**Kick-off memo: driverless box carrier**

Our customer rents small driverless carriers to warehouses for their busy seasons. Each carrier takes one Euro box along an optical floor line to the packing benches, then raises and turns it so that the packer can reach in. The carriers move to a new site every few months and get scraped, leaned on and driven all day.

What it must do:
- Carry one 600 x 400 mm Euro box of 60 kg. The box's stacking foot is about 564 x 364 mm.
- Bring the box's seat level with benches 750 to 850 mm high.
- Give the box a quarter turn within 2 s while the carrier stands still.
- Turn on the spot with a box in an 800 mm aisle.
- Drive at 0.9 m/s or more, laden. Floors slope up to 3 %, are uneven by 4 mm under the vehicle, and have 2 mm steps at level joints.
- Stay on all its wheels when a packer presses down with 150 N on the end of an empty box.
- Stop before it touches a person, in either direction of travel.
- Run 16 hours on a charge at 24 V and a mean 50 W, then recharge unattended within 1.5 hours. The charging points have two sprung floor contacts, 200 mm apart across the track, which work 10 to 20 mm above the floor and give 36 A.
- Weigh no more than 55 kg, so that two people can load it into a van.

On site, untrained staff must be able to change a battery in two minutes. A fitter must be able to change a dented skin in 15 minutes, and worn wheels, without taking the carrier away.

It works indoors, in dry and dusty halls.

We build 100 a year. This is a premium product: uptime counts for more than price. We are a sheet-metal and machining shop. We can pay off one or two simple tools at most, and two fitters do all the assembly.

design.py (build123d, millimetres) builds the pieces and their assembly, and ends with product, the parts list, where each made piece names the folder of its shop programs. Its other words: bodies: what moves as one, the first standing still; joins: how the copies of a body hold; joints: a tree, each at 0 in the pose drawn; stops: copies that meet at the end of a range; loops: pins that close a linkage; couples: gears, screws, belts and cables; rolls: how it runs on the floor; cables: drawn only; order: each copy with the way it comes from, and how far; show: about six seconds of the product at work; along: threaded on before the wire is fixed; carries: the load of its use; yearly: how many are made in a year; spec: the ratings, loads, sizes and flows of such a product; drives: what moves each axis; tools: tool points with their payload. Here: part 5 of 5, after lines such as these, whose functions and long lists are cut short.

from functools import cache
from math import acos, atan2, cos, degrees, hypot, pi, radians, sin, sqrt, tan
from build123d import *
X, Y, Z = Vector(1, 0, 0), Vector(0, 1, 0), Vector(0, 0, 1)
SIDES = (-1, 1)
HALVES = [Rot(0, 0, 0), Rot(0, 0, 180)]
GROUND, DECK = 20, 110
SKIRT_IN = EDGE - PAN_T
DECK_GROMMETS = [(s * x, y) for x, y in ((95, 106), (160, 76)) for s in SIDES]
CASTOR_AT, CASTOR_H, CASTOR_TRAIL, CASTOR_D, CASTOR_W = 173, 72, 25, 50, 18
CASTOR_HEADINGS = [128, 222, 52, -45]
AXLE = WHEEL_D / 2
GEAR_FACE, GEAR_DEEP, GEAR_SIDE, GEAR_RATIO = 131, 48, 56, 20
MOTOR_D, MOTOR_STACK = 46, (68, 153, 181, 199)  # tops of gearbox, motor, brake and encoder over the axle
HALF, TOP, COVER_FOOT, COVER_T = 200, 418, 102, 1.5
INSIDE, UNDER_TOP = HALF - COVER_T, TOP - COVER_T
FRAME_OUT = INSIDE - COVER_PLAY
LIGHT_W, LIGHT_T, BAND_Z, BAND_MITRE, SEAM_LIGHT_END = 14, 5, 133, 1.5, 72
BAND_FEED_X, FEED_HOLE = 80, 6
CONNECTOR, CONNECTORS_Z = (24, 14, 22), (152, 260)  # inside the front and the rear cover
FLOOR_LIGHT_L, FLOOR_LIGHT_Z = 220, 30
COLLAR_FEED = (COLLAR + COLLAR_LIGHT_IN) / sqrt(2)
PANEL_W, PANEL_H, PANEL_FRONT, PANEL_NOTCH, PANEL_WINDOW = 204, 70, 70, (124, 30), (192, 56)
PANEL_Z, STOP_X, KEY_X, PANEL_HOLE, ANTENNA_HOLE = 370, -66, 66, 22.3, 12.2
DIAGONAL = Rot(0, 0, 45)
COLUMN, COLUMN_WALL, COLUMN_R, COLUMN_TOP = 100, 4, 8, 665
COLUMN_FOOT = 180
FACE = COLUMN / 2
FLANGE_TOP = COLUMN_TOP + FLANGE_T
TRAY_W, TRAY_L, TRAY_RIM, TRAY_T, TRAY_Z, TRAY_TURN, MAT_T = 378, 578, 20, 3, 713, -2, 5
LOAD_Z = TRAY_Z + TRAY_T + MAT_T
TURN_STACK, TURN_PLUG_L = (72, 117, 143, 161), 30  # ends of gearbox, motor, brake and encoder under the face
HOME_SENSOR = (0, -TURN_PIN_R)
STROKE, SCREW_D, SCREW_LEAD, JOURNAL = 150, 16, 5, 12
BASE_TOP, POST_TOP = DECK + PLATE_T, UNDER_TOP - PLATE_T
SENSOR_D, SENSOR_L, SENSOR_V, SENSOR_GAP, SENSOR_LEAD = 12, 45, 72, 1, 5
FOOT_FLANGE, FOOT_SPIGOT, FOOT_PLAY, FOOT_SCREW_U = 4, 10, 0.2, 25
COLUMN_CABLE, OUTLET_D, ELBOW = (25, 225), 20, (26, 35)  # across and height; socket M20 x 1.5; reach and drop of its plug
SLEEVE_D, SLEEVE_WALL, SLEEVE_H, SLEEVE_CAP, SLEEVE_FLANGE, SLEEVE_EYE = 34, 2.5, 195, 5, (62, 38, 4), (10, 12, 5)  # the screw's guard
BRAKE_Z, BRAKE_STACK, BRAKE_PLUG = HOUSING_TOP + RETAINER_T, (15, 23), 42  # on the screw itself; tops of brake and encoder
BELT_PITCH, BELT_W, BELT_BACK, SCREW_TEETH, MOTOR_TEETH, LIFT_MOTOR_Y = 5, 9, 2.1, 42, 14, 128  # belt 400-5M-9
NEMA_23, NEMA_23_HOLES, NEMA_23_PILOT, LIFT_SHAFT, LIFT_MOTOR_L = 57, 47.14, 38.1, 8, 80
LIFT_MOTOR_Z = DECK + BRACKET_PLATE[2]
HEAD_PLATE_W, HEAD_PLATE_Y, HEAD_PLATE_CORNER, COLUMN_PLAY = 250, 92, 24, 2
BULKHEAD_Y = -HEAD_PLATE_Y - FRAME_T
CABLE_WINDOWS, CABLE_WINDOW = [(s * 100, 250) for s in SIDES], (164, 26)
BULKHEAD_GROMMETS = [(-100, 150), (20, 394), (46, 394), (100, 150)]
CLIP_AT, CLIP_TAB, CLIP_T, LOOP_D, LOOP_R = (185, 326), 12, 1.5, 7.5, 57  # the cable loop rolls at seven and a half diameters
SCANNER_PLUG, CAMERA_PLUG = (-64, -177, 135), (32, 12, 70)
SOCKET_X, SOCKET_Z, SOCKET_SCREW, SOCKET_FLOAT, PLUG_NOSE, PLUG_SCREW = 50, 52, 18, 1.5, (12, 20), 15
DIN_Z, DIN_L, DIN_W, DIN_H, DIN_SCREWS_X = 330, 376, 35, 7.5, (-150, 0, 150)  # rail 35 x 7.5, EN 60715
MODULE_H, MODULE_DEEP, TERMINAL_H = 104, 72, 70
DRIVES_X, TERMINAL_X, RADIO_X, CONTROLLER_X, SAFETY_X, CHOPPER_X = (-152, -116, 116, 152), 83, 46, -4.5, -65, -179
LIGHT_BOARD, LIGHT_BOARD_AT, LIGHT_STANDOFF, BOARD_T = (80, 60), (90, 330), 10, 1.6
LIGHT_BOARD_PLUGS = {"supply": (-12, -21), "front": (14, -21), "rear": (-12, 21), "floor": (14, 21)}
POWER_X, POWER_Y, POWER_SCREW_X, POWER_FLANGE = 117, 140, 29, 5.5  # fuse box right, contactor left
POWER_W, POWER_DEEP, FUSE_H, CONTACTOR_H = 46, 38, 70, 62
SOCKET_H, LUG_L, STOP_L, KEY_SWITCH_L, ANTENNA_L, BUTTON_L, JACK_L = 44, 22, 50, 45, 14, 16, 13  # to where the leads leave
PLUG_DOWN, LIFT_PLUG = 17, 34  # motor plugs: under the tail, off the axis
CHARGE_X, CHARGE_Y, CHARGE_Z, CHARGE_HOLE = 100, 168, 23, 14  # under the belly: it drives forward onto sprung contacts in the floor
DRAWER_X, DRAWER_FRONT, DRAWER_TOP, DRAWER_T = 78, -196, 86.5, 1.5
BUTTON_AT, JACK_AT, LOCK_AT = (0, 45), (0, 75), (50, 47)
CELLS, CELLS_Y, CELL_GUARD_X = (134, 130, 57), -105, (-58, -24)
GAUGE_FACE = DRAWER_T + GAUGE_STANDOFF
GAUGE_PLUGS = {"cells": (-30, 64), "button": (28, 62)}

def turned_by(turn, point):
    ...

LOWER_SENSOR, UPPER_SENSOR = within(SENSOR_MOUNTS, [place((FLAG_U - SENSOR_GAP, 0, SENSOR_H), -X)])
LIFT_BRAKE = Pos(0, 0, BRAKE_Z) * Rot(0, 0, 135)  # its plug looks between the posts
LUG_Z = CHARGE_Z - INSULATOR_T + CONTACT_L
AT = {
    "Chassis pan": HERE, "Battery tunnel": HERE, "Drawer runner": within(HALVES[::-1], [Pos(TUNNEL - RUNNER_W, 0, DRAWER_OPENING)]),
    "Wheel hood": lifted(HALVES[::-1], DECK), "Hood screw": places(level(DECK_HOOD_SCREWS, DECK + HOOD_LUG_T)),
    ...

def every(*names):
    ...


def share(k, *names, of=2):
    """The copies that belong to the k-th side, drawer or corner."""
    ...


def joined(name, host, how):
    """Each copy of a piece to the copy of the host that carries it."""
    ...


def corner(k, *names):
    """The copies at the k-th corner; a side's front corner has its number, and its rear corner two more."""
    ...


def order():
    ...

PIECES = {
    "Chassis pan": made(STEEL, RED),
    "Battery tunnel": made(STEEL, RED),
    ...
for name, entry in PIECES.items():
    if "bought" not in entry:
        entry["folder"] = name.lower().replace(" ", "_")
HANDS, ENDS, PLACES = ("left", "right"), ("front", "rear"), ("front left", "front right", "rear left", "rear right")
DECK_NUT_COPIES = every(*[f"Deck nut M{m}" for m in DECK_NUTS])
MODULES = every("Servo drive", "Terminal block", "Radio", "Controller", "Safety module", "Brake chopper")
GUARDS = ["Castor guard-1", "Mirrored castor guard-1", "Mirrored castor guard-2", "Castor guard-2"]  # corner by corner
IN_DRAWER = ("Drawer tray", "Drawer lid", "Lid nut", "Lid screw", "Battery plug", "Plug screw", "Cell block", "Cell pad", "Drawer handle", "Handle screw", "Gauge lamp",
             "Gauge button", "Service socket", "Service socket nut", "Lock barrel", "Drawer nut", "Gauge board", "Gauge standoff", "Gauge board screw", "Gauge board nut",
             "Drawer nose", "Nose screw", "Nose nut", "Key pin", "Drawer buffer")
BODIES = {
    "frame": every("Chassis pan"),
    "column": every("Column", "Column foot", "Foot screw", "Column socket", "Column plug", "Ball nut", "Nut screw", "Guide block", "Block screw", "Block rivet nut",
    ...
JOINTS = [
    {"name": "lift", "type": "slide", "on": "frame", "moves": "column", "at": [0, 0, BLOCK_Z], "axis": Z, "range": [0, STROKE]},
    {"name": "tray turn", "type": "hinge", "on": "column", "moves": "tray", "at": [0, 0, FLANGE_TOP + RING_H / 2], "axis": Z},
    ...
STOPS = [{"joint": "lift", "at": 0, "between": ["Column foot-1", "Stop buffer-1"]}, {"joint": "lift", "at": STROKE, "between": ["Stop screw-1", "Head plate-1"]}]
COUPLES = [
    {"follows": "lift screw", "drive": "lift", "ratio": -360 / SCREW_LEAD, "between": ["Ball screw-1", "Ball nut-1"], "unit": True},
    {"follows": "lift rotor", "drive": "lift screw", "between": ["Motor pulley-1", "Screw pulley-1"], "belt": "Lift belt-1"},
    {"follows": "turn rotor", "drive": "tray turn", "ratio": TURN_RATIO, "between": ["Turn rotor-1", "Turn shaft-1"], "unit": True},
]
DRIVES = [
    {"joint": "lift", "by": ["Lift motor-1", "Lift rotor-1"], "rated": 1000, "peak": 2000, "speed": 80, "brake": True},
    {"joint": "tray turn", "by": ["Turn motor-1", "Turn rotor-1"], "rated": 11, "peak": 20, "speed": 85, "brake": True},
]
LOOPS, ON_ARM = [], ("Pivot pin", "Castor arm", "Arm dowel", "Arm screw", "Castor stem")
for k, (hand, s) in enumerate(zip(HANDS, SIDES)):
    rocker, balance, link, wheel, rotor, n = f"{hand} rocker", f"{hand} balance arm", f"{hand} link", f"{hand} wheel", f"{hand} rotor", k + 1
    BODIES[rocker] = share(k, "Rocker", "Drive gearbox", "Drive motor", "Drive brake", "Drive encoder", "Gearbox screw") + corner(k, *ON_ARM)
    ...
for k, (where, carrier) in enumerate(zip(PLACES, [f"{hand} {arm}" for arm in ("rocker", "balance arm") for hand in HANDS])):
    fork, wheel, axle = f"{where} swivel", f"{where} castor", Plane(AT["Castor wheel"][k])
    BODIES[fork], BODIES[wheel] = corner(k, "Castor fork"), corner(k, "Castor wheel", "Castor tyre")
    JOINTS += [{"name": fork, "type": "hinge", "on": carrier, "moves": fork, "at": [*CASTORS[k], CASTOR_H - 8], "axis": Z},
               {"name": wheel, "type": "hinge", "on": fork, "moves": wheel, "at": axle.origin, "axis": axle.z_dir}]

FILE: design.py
for k, (end, s) in enumerate(zip(ENDS, SIDES)):
    drawer, lock, n = f"{end} drawer", f"{end} lock", k + 1
    BODIES[drawer], BODIES[lock] = share(k, *IN_DRAWER), share(k, "Lock cylinder", "Lock cam", "Lock screw")
    JOINTS += [{"name": drawer, "type": "slide", "on": "frame", "moves": drawer, "at": [0, -s * CELLS_Y, SOCKET_Z], "axis": s * Y, "range": [0, 195], "comes_out": True,
                "after": {lock: 90}, "holds_by": [f"Lock cam-{n}", "Battery tunnel-1"]},
               {"name": lock, "type": "hinge", "on": drawer, "moves": lock, "at": AT["Lock cam"][k].position, "axis": s * Y, "range": [0, 90], "holds_by": [f"Lock barrel-{n}", f"Lock cylinder-{n}"]}]
    STOPS += [{"joint": drawer, "at": 0, "between": [f"Drawer buffer-{n}", f"Socket bracket-{n}"]}]

# Screws in shafts, in moving links and in the running gear are set with thread locker, which has no entry here
JOINS = [
    ["Battery tunnel-1", "Chassis pan-1", "weld"], *joined("Drawer runner", "Battery tunnel", "weld"),  # MAG, stitched; unbroken down the skirts and round the tunnel's bends
    ["Cover top-1", "Front wall-1", "weld"], ["Cover top-2", "Rear wall-1", "weld"],  # TIG
    *joined("Tyre", "Wheel hub", "overmould"),
    *joined("Pivot bush", "Pivot fork", "press"),  # sold oversize and drawn as fitted
    *[[pin, plate, "press"] for pin, plate in zip(every("Pivot pin"), every("Rocker", "Balance arm"))], *joined("Fork dowel", "Pivot fork", "press"),
    *joined("Link pin", "Balance arm", "press"), *joined("Arm dowel", "Castor arm", "press"), *joined("Base dowel", "Lift base", "press"),
    *[[nut, guard, "press"] for k, guard in enumerate(GUARDS) for nut in corner(k, "Guard nut")], *joined("Home target", "Turn driver", "press"),
    # Rivet nuts are pulled up into a collar behind the wall, which is not drawn
    *[[c, "Column-1", "crimp"] for c in every("Block rivet nut", "Stop rivet nut", "Head rivet nut")],
    *joined("Frame side nut", "Side frame", "crimp"), *joined("Liner nut", "Slit liner", "crimp"),
    *joined("Ring dowel", "Head flange", "press"), *joined("Driver dowel", "Turn driver", "press"), *joined("Spider dowel", "Tray spider", "press"),
    *[[c, "Chassis pan-1", "press"] for c in DECK_NUT_COPIES], *joined("Clip stud", "Bulkhead", "press"),
    *joined("Cover bracket nut", "Cover bracket", "press"), *joined("Socket bracket nut", "Socket bracket", "press"),
    *joined("Frame top nut", "Side frame", "press"), *joined("Bulkhead nut", "Bulkhead", "press"),
    *joined("Light board standoff", "Bulkhead", "press"), *joined("Lid nut", "Drawer lid", "press"),
    *joined("Contact bracket nut", "Contact bracket", "press"), *joined("Nose nut", "Drawer tray", "press"),
    *joined("Key pin", "Drawer tray", "press"), *joined("Gauge lamp", "Drawer tray", "glue"),
    *[[c, "Mounting rail-1", "snap"] for c in MODULES],
    # Light strips, collar, connectors, pads, cells and mat stick on double-sided tape; a seam light is taped to the front cover and only overlaps the rear one
    ["Band light-1", "Front wall-1", "glue"], ["Band light-2", "Rear wall-1", "glue"], *joined("Seam light", "Front wall", "glue"),
    *joined("Collar light", "Collar half", "glue"), *joined("Floor light", "Chassis pan", "glue"), *joined("Collar half", "Cover top", "glue"),
    ["Cover connector-1", "Front wall-1", "glue"], ["Cover connector-2", "Rear wall-1", "glue"], *joined("Drawer buffer", "Drawer tray", "glue"),
    *[[pad, f"{host}-{k + 1}", "glue"] for k in range(2) for pad, host in zip(share(k, "Cell pad"), ("Drawer tray", "Drawer lid"))],
    *joined("Cell block", "Cell pad", "glue"), ["Tray mat-1", "Tray-1", "glue"],
    ["Cargo housing-1", "Tray mat-1", "rests"],
]

# ---------------------------------------------------------------- wiring
# Rails: 21 to 29.4 V with the cells' charge; every 24 V load is rated to 30 V
#   battery  25 A a drawer: cell block, plug, socket, fuse box (25 A each), in 2.5 mm2, beside the block's data pair
#   charge   18 A for each cell block that reports itself fit, 36 A for both: contacts, fuse box (40 A), in 6 mm2. The controller sets the charger
#            by radio and closes the charge relay at the dock only; it opens it when a block drops out, and each block cuts out over 20 A by itself
#   drives   21 A peak, as it stands still to lift: fuse box (25 A), both poles of the contactor, the four servo drives in a chain, in 2.5 mm2.
#            The contactor closes once the drives have charged through its 10 ohm, at 3 A. The brake chopper hangs on the drives' side of it:
#            if it opens under way, the chopper holds their link (rated 50 V) to 33 V and burns 218 W; a laden stop downhill gives back under 125 W
#   logic    3 A: fuse box (5 A), key switch, terminal block, then controller, radio, safety module and the drives' logic (2 A each).
#            Encoders, brake outputs and fieldbus hang on this rail, so no stop loses a position, and no motor can feed a brake
#   5 V      20 mA: a regulator on the light board and on each gauge board
# Loads
#   left and right wheel motor, 9 A peak: the outer servo drives, by the motor cable; brake (0.3 A) and encoder by the feedback cable.
#            Each of these drives loops its safety encoder through to the safety module, by a green lead
#   lift motor, 11 A peak, and its Hall sensors: the left inner drive, by the motor cable; the screw's brake (0.3 A) and encoder by the feedback cable.
#            That brake is shut whenever the lift stands, and at once if motor and screw disagree, as with a broken belt
#   turn motor, 3 A peak, brake (0.2 A) and encoder: the right inner drive, by one hybrid cable that hangs in a loop from the clip to the column's plug.
#            Four of its cores serve the tray home sensor, and go on to the safety module by a yellow lead
#   upper lift sensor, track camera, charge relay and the cell blocks' data: controller; antenna: radio; the drives, radio and safety module: fieldbus
#   eight light strips, 0.55 A: three channels of the light board, which the controller supplies and commands. Each cover has one connector;
#            on the front one the band feeds the seams, and a seam the collar, by soldered links
#   in each drawer: gauge board and service socket on the cell block's 2 A tap; the button on the gauge board
# Stops
#   stop button (two channels), scanner, lift down sensor and tray home sensor (two outputs each), both wheel encoders: safety module. Its yellow chain
#            takes two channels for stop and two for creep to every drive. On stop each drive ramps down under its own watch, in 1.3 s at most,
#            then takes its torque off and cuts both leads of its brake
#   the contactor is a second way: the safety module's off-delayed outputs drop it 1.5 s after a stop, so the cells take the braking energy,
#            or at once if a drive fails its ramp; its mirror contact is read back before each start
#   a drawer that is drawn opens its data contacts first, and all drives are held off while the belt lies open over its bay
#   creep, 0.3 m/s, holds unless both wheels run forward, the lift is down and the tray lies along the body (within 6.5 degrees, either way round):
#            only then does the scanner's field of 1.4 m cover its stop. The safety module watches each wheel's speed and direction, and stops it otherwise
# The tray is homed at each start, and whenever the home sensor and the motor's count disagree: it turns slowly over both edges of a target and takes their middle
# Stop button, key switch and antenna stay on the frame. A cover has only its light lead, which reaches with the cover drawn 220 off;
# the head's two leads are plugged with it held 150 over its seat. Cable ties are not drawn


def cable(d, colour, *way):
    """A cable from corner to corner, bent at over three diameters. A name among the corners says which body carries the next ones, a number gives their radius."""
    body, radius, corners = "frame", 3.2 * d, []
    for item in way:
        if isinstance(item, str):
            body = item
        elif isinstance(item, int):
            radius = item
        else:
            corners.append((body, Vector(item), radius))
    legs = [(b[1] - a[1]).normalized() for a, b in zip(corners, corners[1:])]
    through = [[*corners[0][:2], legs[0]]]
    for (body, corner, radius), before, after in zip(corners[1:], legs, legs[1:]):
        cut = radius * tan(radians(before.get_angle(after)) / 2)
        through += [[body, corner - before * cut, before], [body, corner + after * cut, after]]
    through.append([*corners[-1][:2], legs[-1]])
    return {"d": d, "finish": f"{colour} rubber", "through": [[body, list(point), list(heading)] for body, point, heading in through]}


MODULE_FOOT, MODULE_TOP, TERMINAL_FOOT, TERMINAL_TOP = [DIN_Z + s * h / 2 for h in (MODULE_H, TERMINAL_H) for s in SIDES]
WINDOW_Z, BEHIND = CABLE_WINDOWS[0][1], BULKHEAD_Y + 12


def from_module(x, y=-128, z=WINDOW_Z, foot=MODULE_FOOT):
    """Down from a module's terminal and back through the bulkhead's window."""
    return [(x, y, foot), (x, y, z), (x, BEHIND, z)]


def jumper(d, colour, x0, x1, y, rise, z0=MODULE_TOP):
    return cable(d, colour, (x0, y, z0), (x0, y, MODULE_TOP + rise), (x1, y, MODULE_TOP + rise), (x1, y, MODULE_TOP))


def to_drives(colour, x, y, rise, z0=MODULE_TOP):
    """From the module at x to both inner servo drives, and on to the outer ones."""
    pairs = zip(SIDES, (DRIVES_X[1::-1], DRIVES_X[2:]))
    return [c for s, (inner, outer) in pairs for c in (jumper(3.5, colour, x + 4 * s, inner - 4 * s, y, rise, z0), jumper(3.5, colour, inner + 6 * s, outer, y, rise))]


def from_light_board(plug, lane, dx=0):
    u, v = LIGHT_BOARD_PLUGS[plug]
    x, z = LIGHT_BOARD_AT[0] - u + dx, LIGHT_BOARD_AT[1] + v
    return [(x, BULKHEAD_Y + LIGHT_STANDOFF + BOARD_T, z), (x, lane, z)]


def power_cables():
    fuse_x, fuse_top, contactor_top, socket_top = POWER_X - POWER_W / 2, DECK + FUSE_H, DECK + CONTACTOR_H, SOCKET_Z + SOCKET_H / 2
    front, back, (gx, gy) = POWER_Y - POWER_DEEP / 2, POWER_Y + POWER_DEEP / 2, DECK_GROMMETS[1]
    lug = lambda s: [(s * CHARGE_X, CHARGE_Y - LUG_L, LUG_Z + 4), (s * gx, gy, LUG_Z + 4)]
    return [
        cable(7, "black", (56, -10, socket_top), (56, -10, 138), (94, 44, 138), (112, 84, 138), (112, front, 138)),
        cable(7, "black", (-56, 10, socket_top), (-56, 10, 126), (-60, 50, 126), (-60, 184, 126), (104, 184, 126), (104, back, 126)),
        cable(5, "red", *lug(1), (gx, gy, 204), (104, 142, 204), (104, 142, fuse_top)),
        cable(5, "black", *lug(-1), (-gx, gy, 182), (-56, 172, 204), (116, 172, 214), (116, 150, 196), (116, 150, fuse_top)),
        *[cable(5, colour, (fuse_x, 148, z), (72, 148, z), (48, 168, z), (-48, 168, z), (-72, 148, z), (-fuse_x, 148, z)) for colour, z in (("red", 148), ("black", 140))],
        cable(7, "black", *from_module(DRIVES_X[0] + 11), (-146, -30, 226), (-146, 40, 226), (-130, POWER_Y, 226), (-130, POWER_Y, contactor_top)),
        *[jumper(3.5, colour, a + dx, b + dy, y + apart, 19) for colour, apart in (("red", 0), ("black", 5))
          for a, b, dx, dy, y in zip(DRIVES_X, DRIVES_X[1:], (-6, 8, -6), (-4, -12, 0), (-162, -162, -152))],
        *[jumper(3.5, colour, CHOPPER_X - 3, DRIVES_X[0] - 6, y, 19) for colour, y in (("red", -152), ("black", -147))],
        cable(4, "grey", (CONTROLLER_X + 14, -160, MODULE_FOOT), (CONTROLLER_X + 14, -160, 251), (114, -160, 251), (114, -56, 251), (122, -14, 296), (122, 50, 296),
              (120, 136, 240), (120, 136, fuse_top)),
        cable(5, "grey", (130, 128, fuse_top), (130, 128, 250), (KEY_X + 5, 118, 320), (KEY_X + 5, 118, PANEL_Z), (KEY_X + 5, FRAME_OUT - KEY_SWITCH_L, PANEL_Z)),
        cable(5, "grey", *from_module(TERMINAL_X + 9, -120, 256, TERMINAL_FOOT), (102, -56, 258), (104, -14, 310), (104, 70, PANEL_Z), (KEY_X - 5, 108, PANEL_Z),
              (KEY_X - 5, FRAME_OUT - KEY_SWITCH_L, PANEL_Z)),
        *[jumper(3.5, "grey", TERMINAL_X + dx, x, y, rise, TERMINAL_TOP) for dx, x, y, rise in ((-6, RADIO_X + 4, -120, 13), (0, CONTROLLER_X, -126, 16), (6, SAFETY_X + 10, -132, 19))],
        *to_drives("grey", TERMINAL_X, -111, 16, TERMINAL_TOP),
    ]


def motor_cables():
    cables = []
    for hand, s in zip(HANDS, SIDES):
        x, rocker = s * DRIVES_X[-1], f"{hand} rocker"
        plug, feedback = AXLE + MOTOR_STACK[1] - PLUG_DOWN, AXLE + sum(MOTOR_STACK[2:]) / 2
        cables += [cable(6, "orange", *from_module(x + s * 11), (s * 174, -56, WINDOW_Z), rocker, (s * 174, -56, 156), (s * 174, 0, 156), (s * 174, 0, plug), (s * (GEAR_FACE + 4), 0, plug)),
                   cable(5, "green", *from_module(x), (x, -60, WINDOW_Z), rocker, (s * 160, -60, 302), (s * 160, 0, 302), (s * 160, 0, feedback), (s * (GEAR_FACE + 2), 0, feedback))]
    x, y = DRIVES_X[1], LIFT_MOTOR_Y
    plug, feedback = LIFT_MOTOR_Z + LIFT_MOTOR_L - PLUG_DOWN, lambda r, z=0: turned_by(LIFT_BRAKE, (r, 0, sum(BRAKE_STACK) / 2 + z))
    inside, (u, height), (reach, drop) = lambda *point: turned_by(DIAGONAL, point), COLUMN_CABLE, ELBOW
    rise, clip_y, top, low, foot = CLIP_AT[0] - 49, LOOP_D / 2 + CLIP_T - HEAD_PLATE_Y, CLIP_AT[1] + 32, BASE_TOP + 7, COLUMN_TOP - TURN_STACK[3] - TURN_PLUG_L
    eye = COLUMN_FOOT + FOOT_SPIGOT + SLEEVE_H + SLEEVE_EYE[2]
    return cables + [
        cable(6, "orange", *from_module(x - 8), (x - 8, -62, WINDOW_Z), (x - 8, -34, 288), (x - 8, 44, 288), (-60, y, 236), (-60, y, plug), (-LIFT_PLUG, y, plug)),
        cable(5, "green", *from_module(x + 2), (x + 2, -62, WINDOW_Z), (x + 2, -34, 288), (x + 2, 40, 288), feedback(90, 70), feedback(90), feedback(BRAKE_PLUG)),
        cable(LOOP_D, "orange", (DRIVES_X[2] + 12, -150, MODULE_FOOT), (DRIVES_X[2] + 12, -150, 244), (rise, clip_y + 4, 244), (rise, clip_y, top), (CLIP_AT[0], clip_y, top),
              "column", LOOP_R, (CLIP_AT[0], clip_y, low), inside(u, -FACE - reach, low), inside(u, -FACE - reach, height - drop)),
        # In the column both leads rise beside the screw's guard to its eye; what the head needs to be plugged hangs from there in a loop
        cable(6, "orange", "column", *[inside(*p) for p in ((u + 3, 8 - FACE, height), (u + 3, -22, height), (u + 3, -22, 290), (3, -26, 345), (3, -26, eye + 3), (3, 28, eye + 3),
                                                           (3, 28, 285), (35, 5, 285), (35, 5, 410))], (0, 0, foot - 24), (0, 0, foot)),
        cable(4, "yellow", "column", *[inside(*p) for p in ((u - 4, 8 - FACE, height), (u - 4, -26, height), (u - 4, -26, 280), (-3, -26, 335), (-3, -26, eye + 2), (-3, 28, eye + 2),
                                                           (-3, 28, 280), (-33, 8, 280), (-33, 8, 440))], (*HOME_SENSOR, 520), (*HOME_SENSOR, FLANGE_TOP - SENSOR_L)),
    ]

def signal_cables():
    (gx, gz), lane = BULKHEAD_GROMMETS[0], SAFETY_X - 17
    cables = [
        cable(5, "yellow", *from_module(lane, -120, 258), (-104, -62, 258), (-104, -36, 310), (-104, 60, PANEL_Z), (STOP_X, 110, PANEL_Z), (STOP_X, FRAME_OUT - STOP_L, PANEL_Z)),
        *[jumper(3.5, "green", x, SAFETY_X + 10 * s, -137, 19) for s, x in zip(SIDES, DRIVES_X[::3])], jumper(3.5, "yellow", DRIVES_X[2] - 13, SAFETY_X, -146, 19),
        *to_drives("yellow", SAFETY_X, -115.5, 19),
        cable(4, "grey", *from_module(lane, -132), (-96, -56, WINDOW_Z), (-96, -34, 280), (-96, 62, 280), (-108, 100, 210), (-108, POWER_Y, 210), (-108, POWER_Y, DECK + CONTACTOR_H)),
        cable(5, "yellow", *from_module(lane, -144, 242), (gx, -66, 238), (gx, -66, gz), (gx, -120, gz), (gx, *SCANNER_PLUG[1:]), SCANNER_PLUG),
        cable(5, "violet", *from_module(CONTROLLER_X + 32, -128, 246)[:2], (CONTROLLER_X + 32, -76, 246), (36, -76, 128), (49, -40, 128), (49, CAMERA_PLUG[1], 128), (49, *CAMERA_PLUG[1:]), CAMERA_PLUG),
        *[jumper(3.5, "violet", a, b, y, 13) for a, b, y in ((DRIVES_X[0], DRIVES_X[1] - 8, -142), (DRIVES_X[1] + 8, SAFETY_X - 10, -142), (SAFETY_X + 10, CONTROLLER_X - 20, -142),
                                                             (CONTROLLER_X, RADIO_X, -150), (CONTROLLER_X + 20, DRIVES_X[2] - 8, -142), (DRIVES_X[2] + 8, DRIVES_X[3], -142))],
    ]
    (lower, behind_lower), (upper, behind_upper) = [[turned_by(sensor, (0, 0, SENSOR_L + u)) for u in (0, 22)] for sensor in (LOWER_SENSOR, UPPER_SENSOR)]
    (near, high), (x, z) = BULKHEAD_GROMMETS[1:3]
    return cables + [
        cable(4, "yellow", *from_module(lane + 6, -138, 254), (-89, -64, 258), (-89, -30, 276), (behind_lower.X, behind_lower.Y, 276), behind_lower, lower),
        cable(3, "black", upper, behind_upper, (-90, -10, high), (-90, -87, high), (-30, -87, high), (-10, -74, high), (near, -74, high), (near, -106, high), (near, -106, MODULE_TOP)),
        cable(3, "black", (0, FRAME_OUT - ANTENNA_L, PANEL_Z), (0, 150, PANEL_Z), (30, 120, z), (110, 110, z), (110, -78, z), (x, -78, z), (x, -106, z), (x, -106, MODULE_TOP)),
    ]


def light_cables():
    (gx, gy), (hole_x, hole_z), (supply, lane) = DECK_GROMMETS[3], BULKHEAD_GROMMETS[3], from_light_board("supply", -68)
    (_, h, deep), (front, rear), x, wall, side = CONNECTOR, CONNECTORS_Z, BAND_FEED_X, INSIDE - 10, HALF + LIGHT_T / 2
    past, over = PANEL_W / 2 + 12, POST_TOP + 3  # the rear collar's lead goes round and over the switch panel
    floor = lambda s: [(s * gx, gy, 84), (s * (SKIRT_IN - 2.5), gy, 60), (s * (SKIRT_IN - 2.5), gy, FLOOR_LIGHT_Z + LIGHT_W / 2)]
    plug = lambda name, y, dx, z: [*from_light_board(name, y, dx), (from_light_board(name, y, dx)[0][0], y, z)]
    return [
        cable(4, "grey", *from_module(CONTROLLER_X + 24, -138, 245)[:2], (lane[0], -138, 245), (*lane[:2], 245), lane, supply),
        cable(3, "white", *plug("front", -70, 0, 200), (hole_x, -70, 170), (hole_x, -70, hole_z), (hole_x, -118, hole_z), (184, -118, hole_z), (184, -118, 122),
              (184, -184, 122), (184, -184, front), (150, -148, front), (x, -148, front), (x, deep - INSIDE, front)),
        cable(3, "white", *from_light_board("rear", -56), (146, -56, 351), (146, 110, 351), (146, 110, rear), (146, 184, rear), (-20, 184, rear), (-20, 184, 225),
              (-20, 150, 225), (-x, 150, 225), (-x, 150, rear), (-x, INSIDE - deep, rear)),
        *[cable(3, "white", (-s * x, s * wall, z - h / 2), (-s * x, s * wall, BAND_Z), (-s * x, s * HALF, BAND_Z)) for s, z in zip(SIDES, CONNECTORS_Z)],
        cable(3, "white", (-x, wall, rear + h / 2), (-x, wall, 290), (-past, wall, 320), (-past, wall, over), (0, COLLAR_FEED, over), (0, COLLAR_FEED, TOP + COVER_T)),
        *[cable(2, "white", (s * side, -3, BAND_Z + 4), (s * side, -3, BAND_Z + 10)) for s in SIDES],
        cable(2, "white", (101, -4, TOP + 3), (101, -10, TOP + 3)),
        cable(3, "white", *plug("floor", -62, 2, 376), (gx, -62, 376), (gx, gy, 376), *floor(1)),
        cable(3, "white", *plug("floor", -70, -2, 372), (45, -88, 372), (-gx, -88, 372), (-gx, gy, 372), *floor(-1)),
    ]


def drawer_cables(k):
    turn, body = HALVES[k], f"{ENDS[k]} drawer"
    run = lambda d, colour, *way: cable(d, colour, body, *[turned_by(turn, p) for p in way])
    guard, board, gap, side = CELLS_Y + CELLS[1] / 2 + 5, DRAWER_FRONT + GAUGE_FACE + BOARD_T, CELLS_Y - CELLS[1] / 2 - 3, -CELLS[0] / 2 - 5
    (x0, z0), (x1, z1) = GAUGE_PLUGS["cells"], GAUGE_PLUGS["button"]
    return [
        run(7, "black", (CELL_GUARD_X[1], guard, SOCKET_Z), (SOCKET_X - 9, guard, SOCKET_Z)),
        run(3, "grey", (CELL_GUARD_X[0], guard, z0), (side, guard, z0), (side, gap, z0), (x0, gap, z0), (x0, board, z0)),
        run(3, "black", (CELL_GUARD_X[0], guard, 68), (side, guard, 68), (side, gap, JACK_AT[1]), (JACK_AT[0], gap, JACK_AT[1]), (JACK_AT[0], DRAWER_FRONT + JACK_L, JACK_AT[1])),
        run(2, "grey", (BUTTON_AT[0], DRAWER_FRONT + BUTTON_L, BUTTON_AT[1]), (BUTTON_AT[0], gap, BUTTON_AT[1]), (x1, gap, z1), (x1, board, z1)),
    ]


CABLES = power_cables() + motor_cables() + signal_cables() + light_cables() + drawer_cables(0) + drawer_cables(1)

RUN = 500
STRAIGHT = {f"{where} swivel": 90 - heading for where, heading in zip(PLACES, CASTOR_HEADINGS)}

product = {
    "name": "Track-guided tote carrier with lifting, turning tray",
    "yearly": 100,
    "pieces": PIECES,
    "bodies": BODIES,
    "joins": JOINS,
    "joints": JOINTS,
    "stops": STOPS,
    "couples": COUPLES,
    "loops": LOOPS,
    "drives": DRIVES,
    "cables": CABLES,
    "rolls": {"along": [0, -1, 0], "wheels": [["left wheel", "Tyre-1"], ["right wheel", "Tyre-2"]]},
    # It runs on floors of up to 3 % slope, and its speed changes by 0.8 m/s2. With 60 kg the wheels bear 410 N, and at 2 % of rolling drag ask friction 0.35.
    # Without power the brakes give 96 N: 0.9 m/s2 with 60 kg and 2 empty, at which the castors stay down. The load is raised on a level floor only
    "tools": [{"on": "Tray mat-1", "at": [0, 0, LOAD_Z], "payload_kg": 60}],
    "carries": [{"on": ["Tray mat-1"], "newtons": 590}],
    "order": order(),
    "show": [
        {"light": True, "move": STRAIGHT, "seconds": 0.3},
        {"move": {"roll": RUN, **{f"{where} castor": degrees(2 * RUN / CASTOR_D) for where in PLACES}}, "seconds": 1.6},
        {"move": {"lift": STROKE}, "seconds": 1.9, "steady": True},
        {"move": {"tray turn": 90 - TRAY_TURN}, "seconds": 1.1, "steady": True},
        {"move": {"lift": 0}, "seconds": 1.9, "steady": True},
    ],
    "spec": {"grams": 46000, "volts": 24, "watts": 50, "run_hours": 16},
}
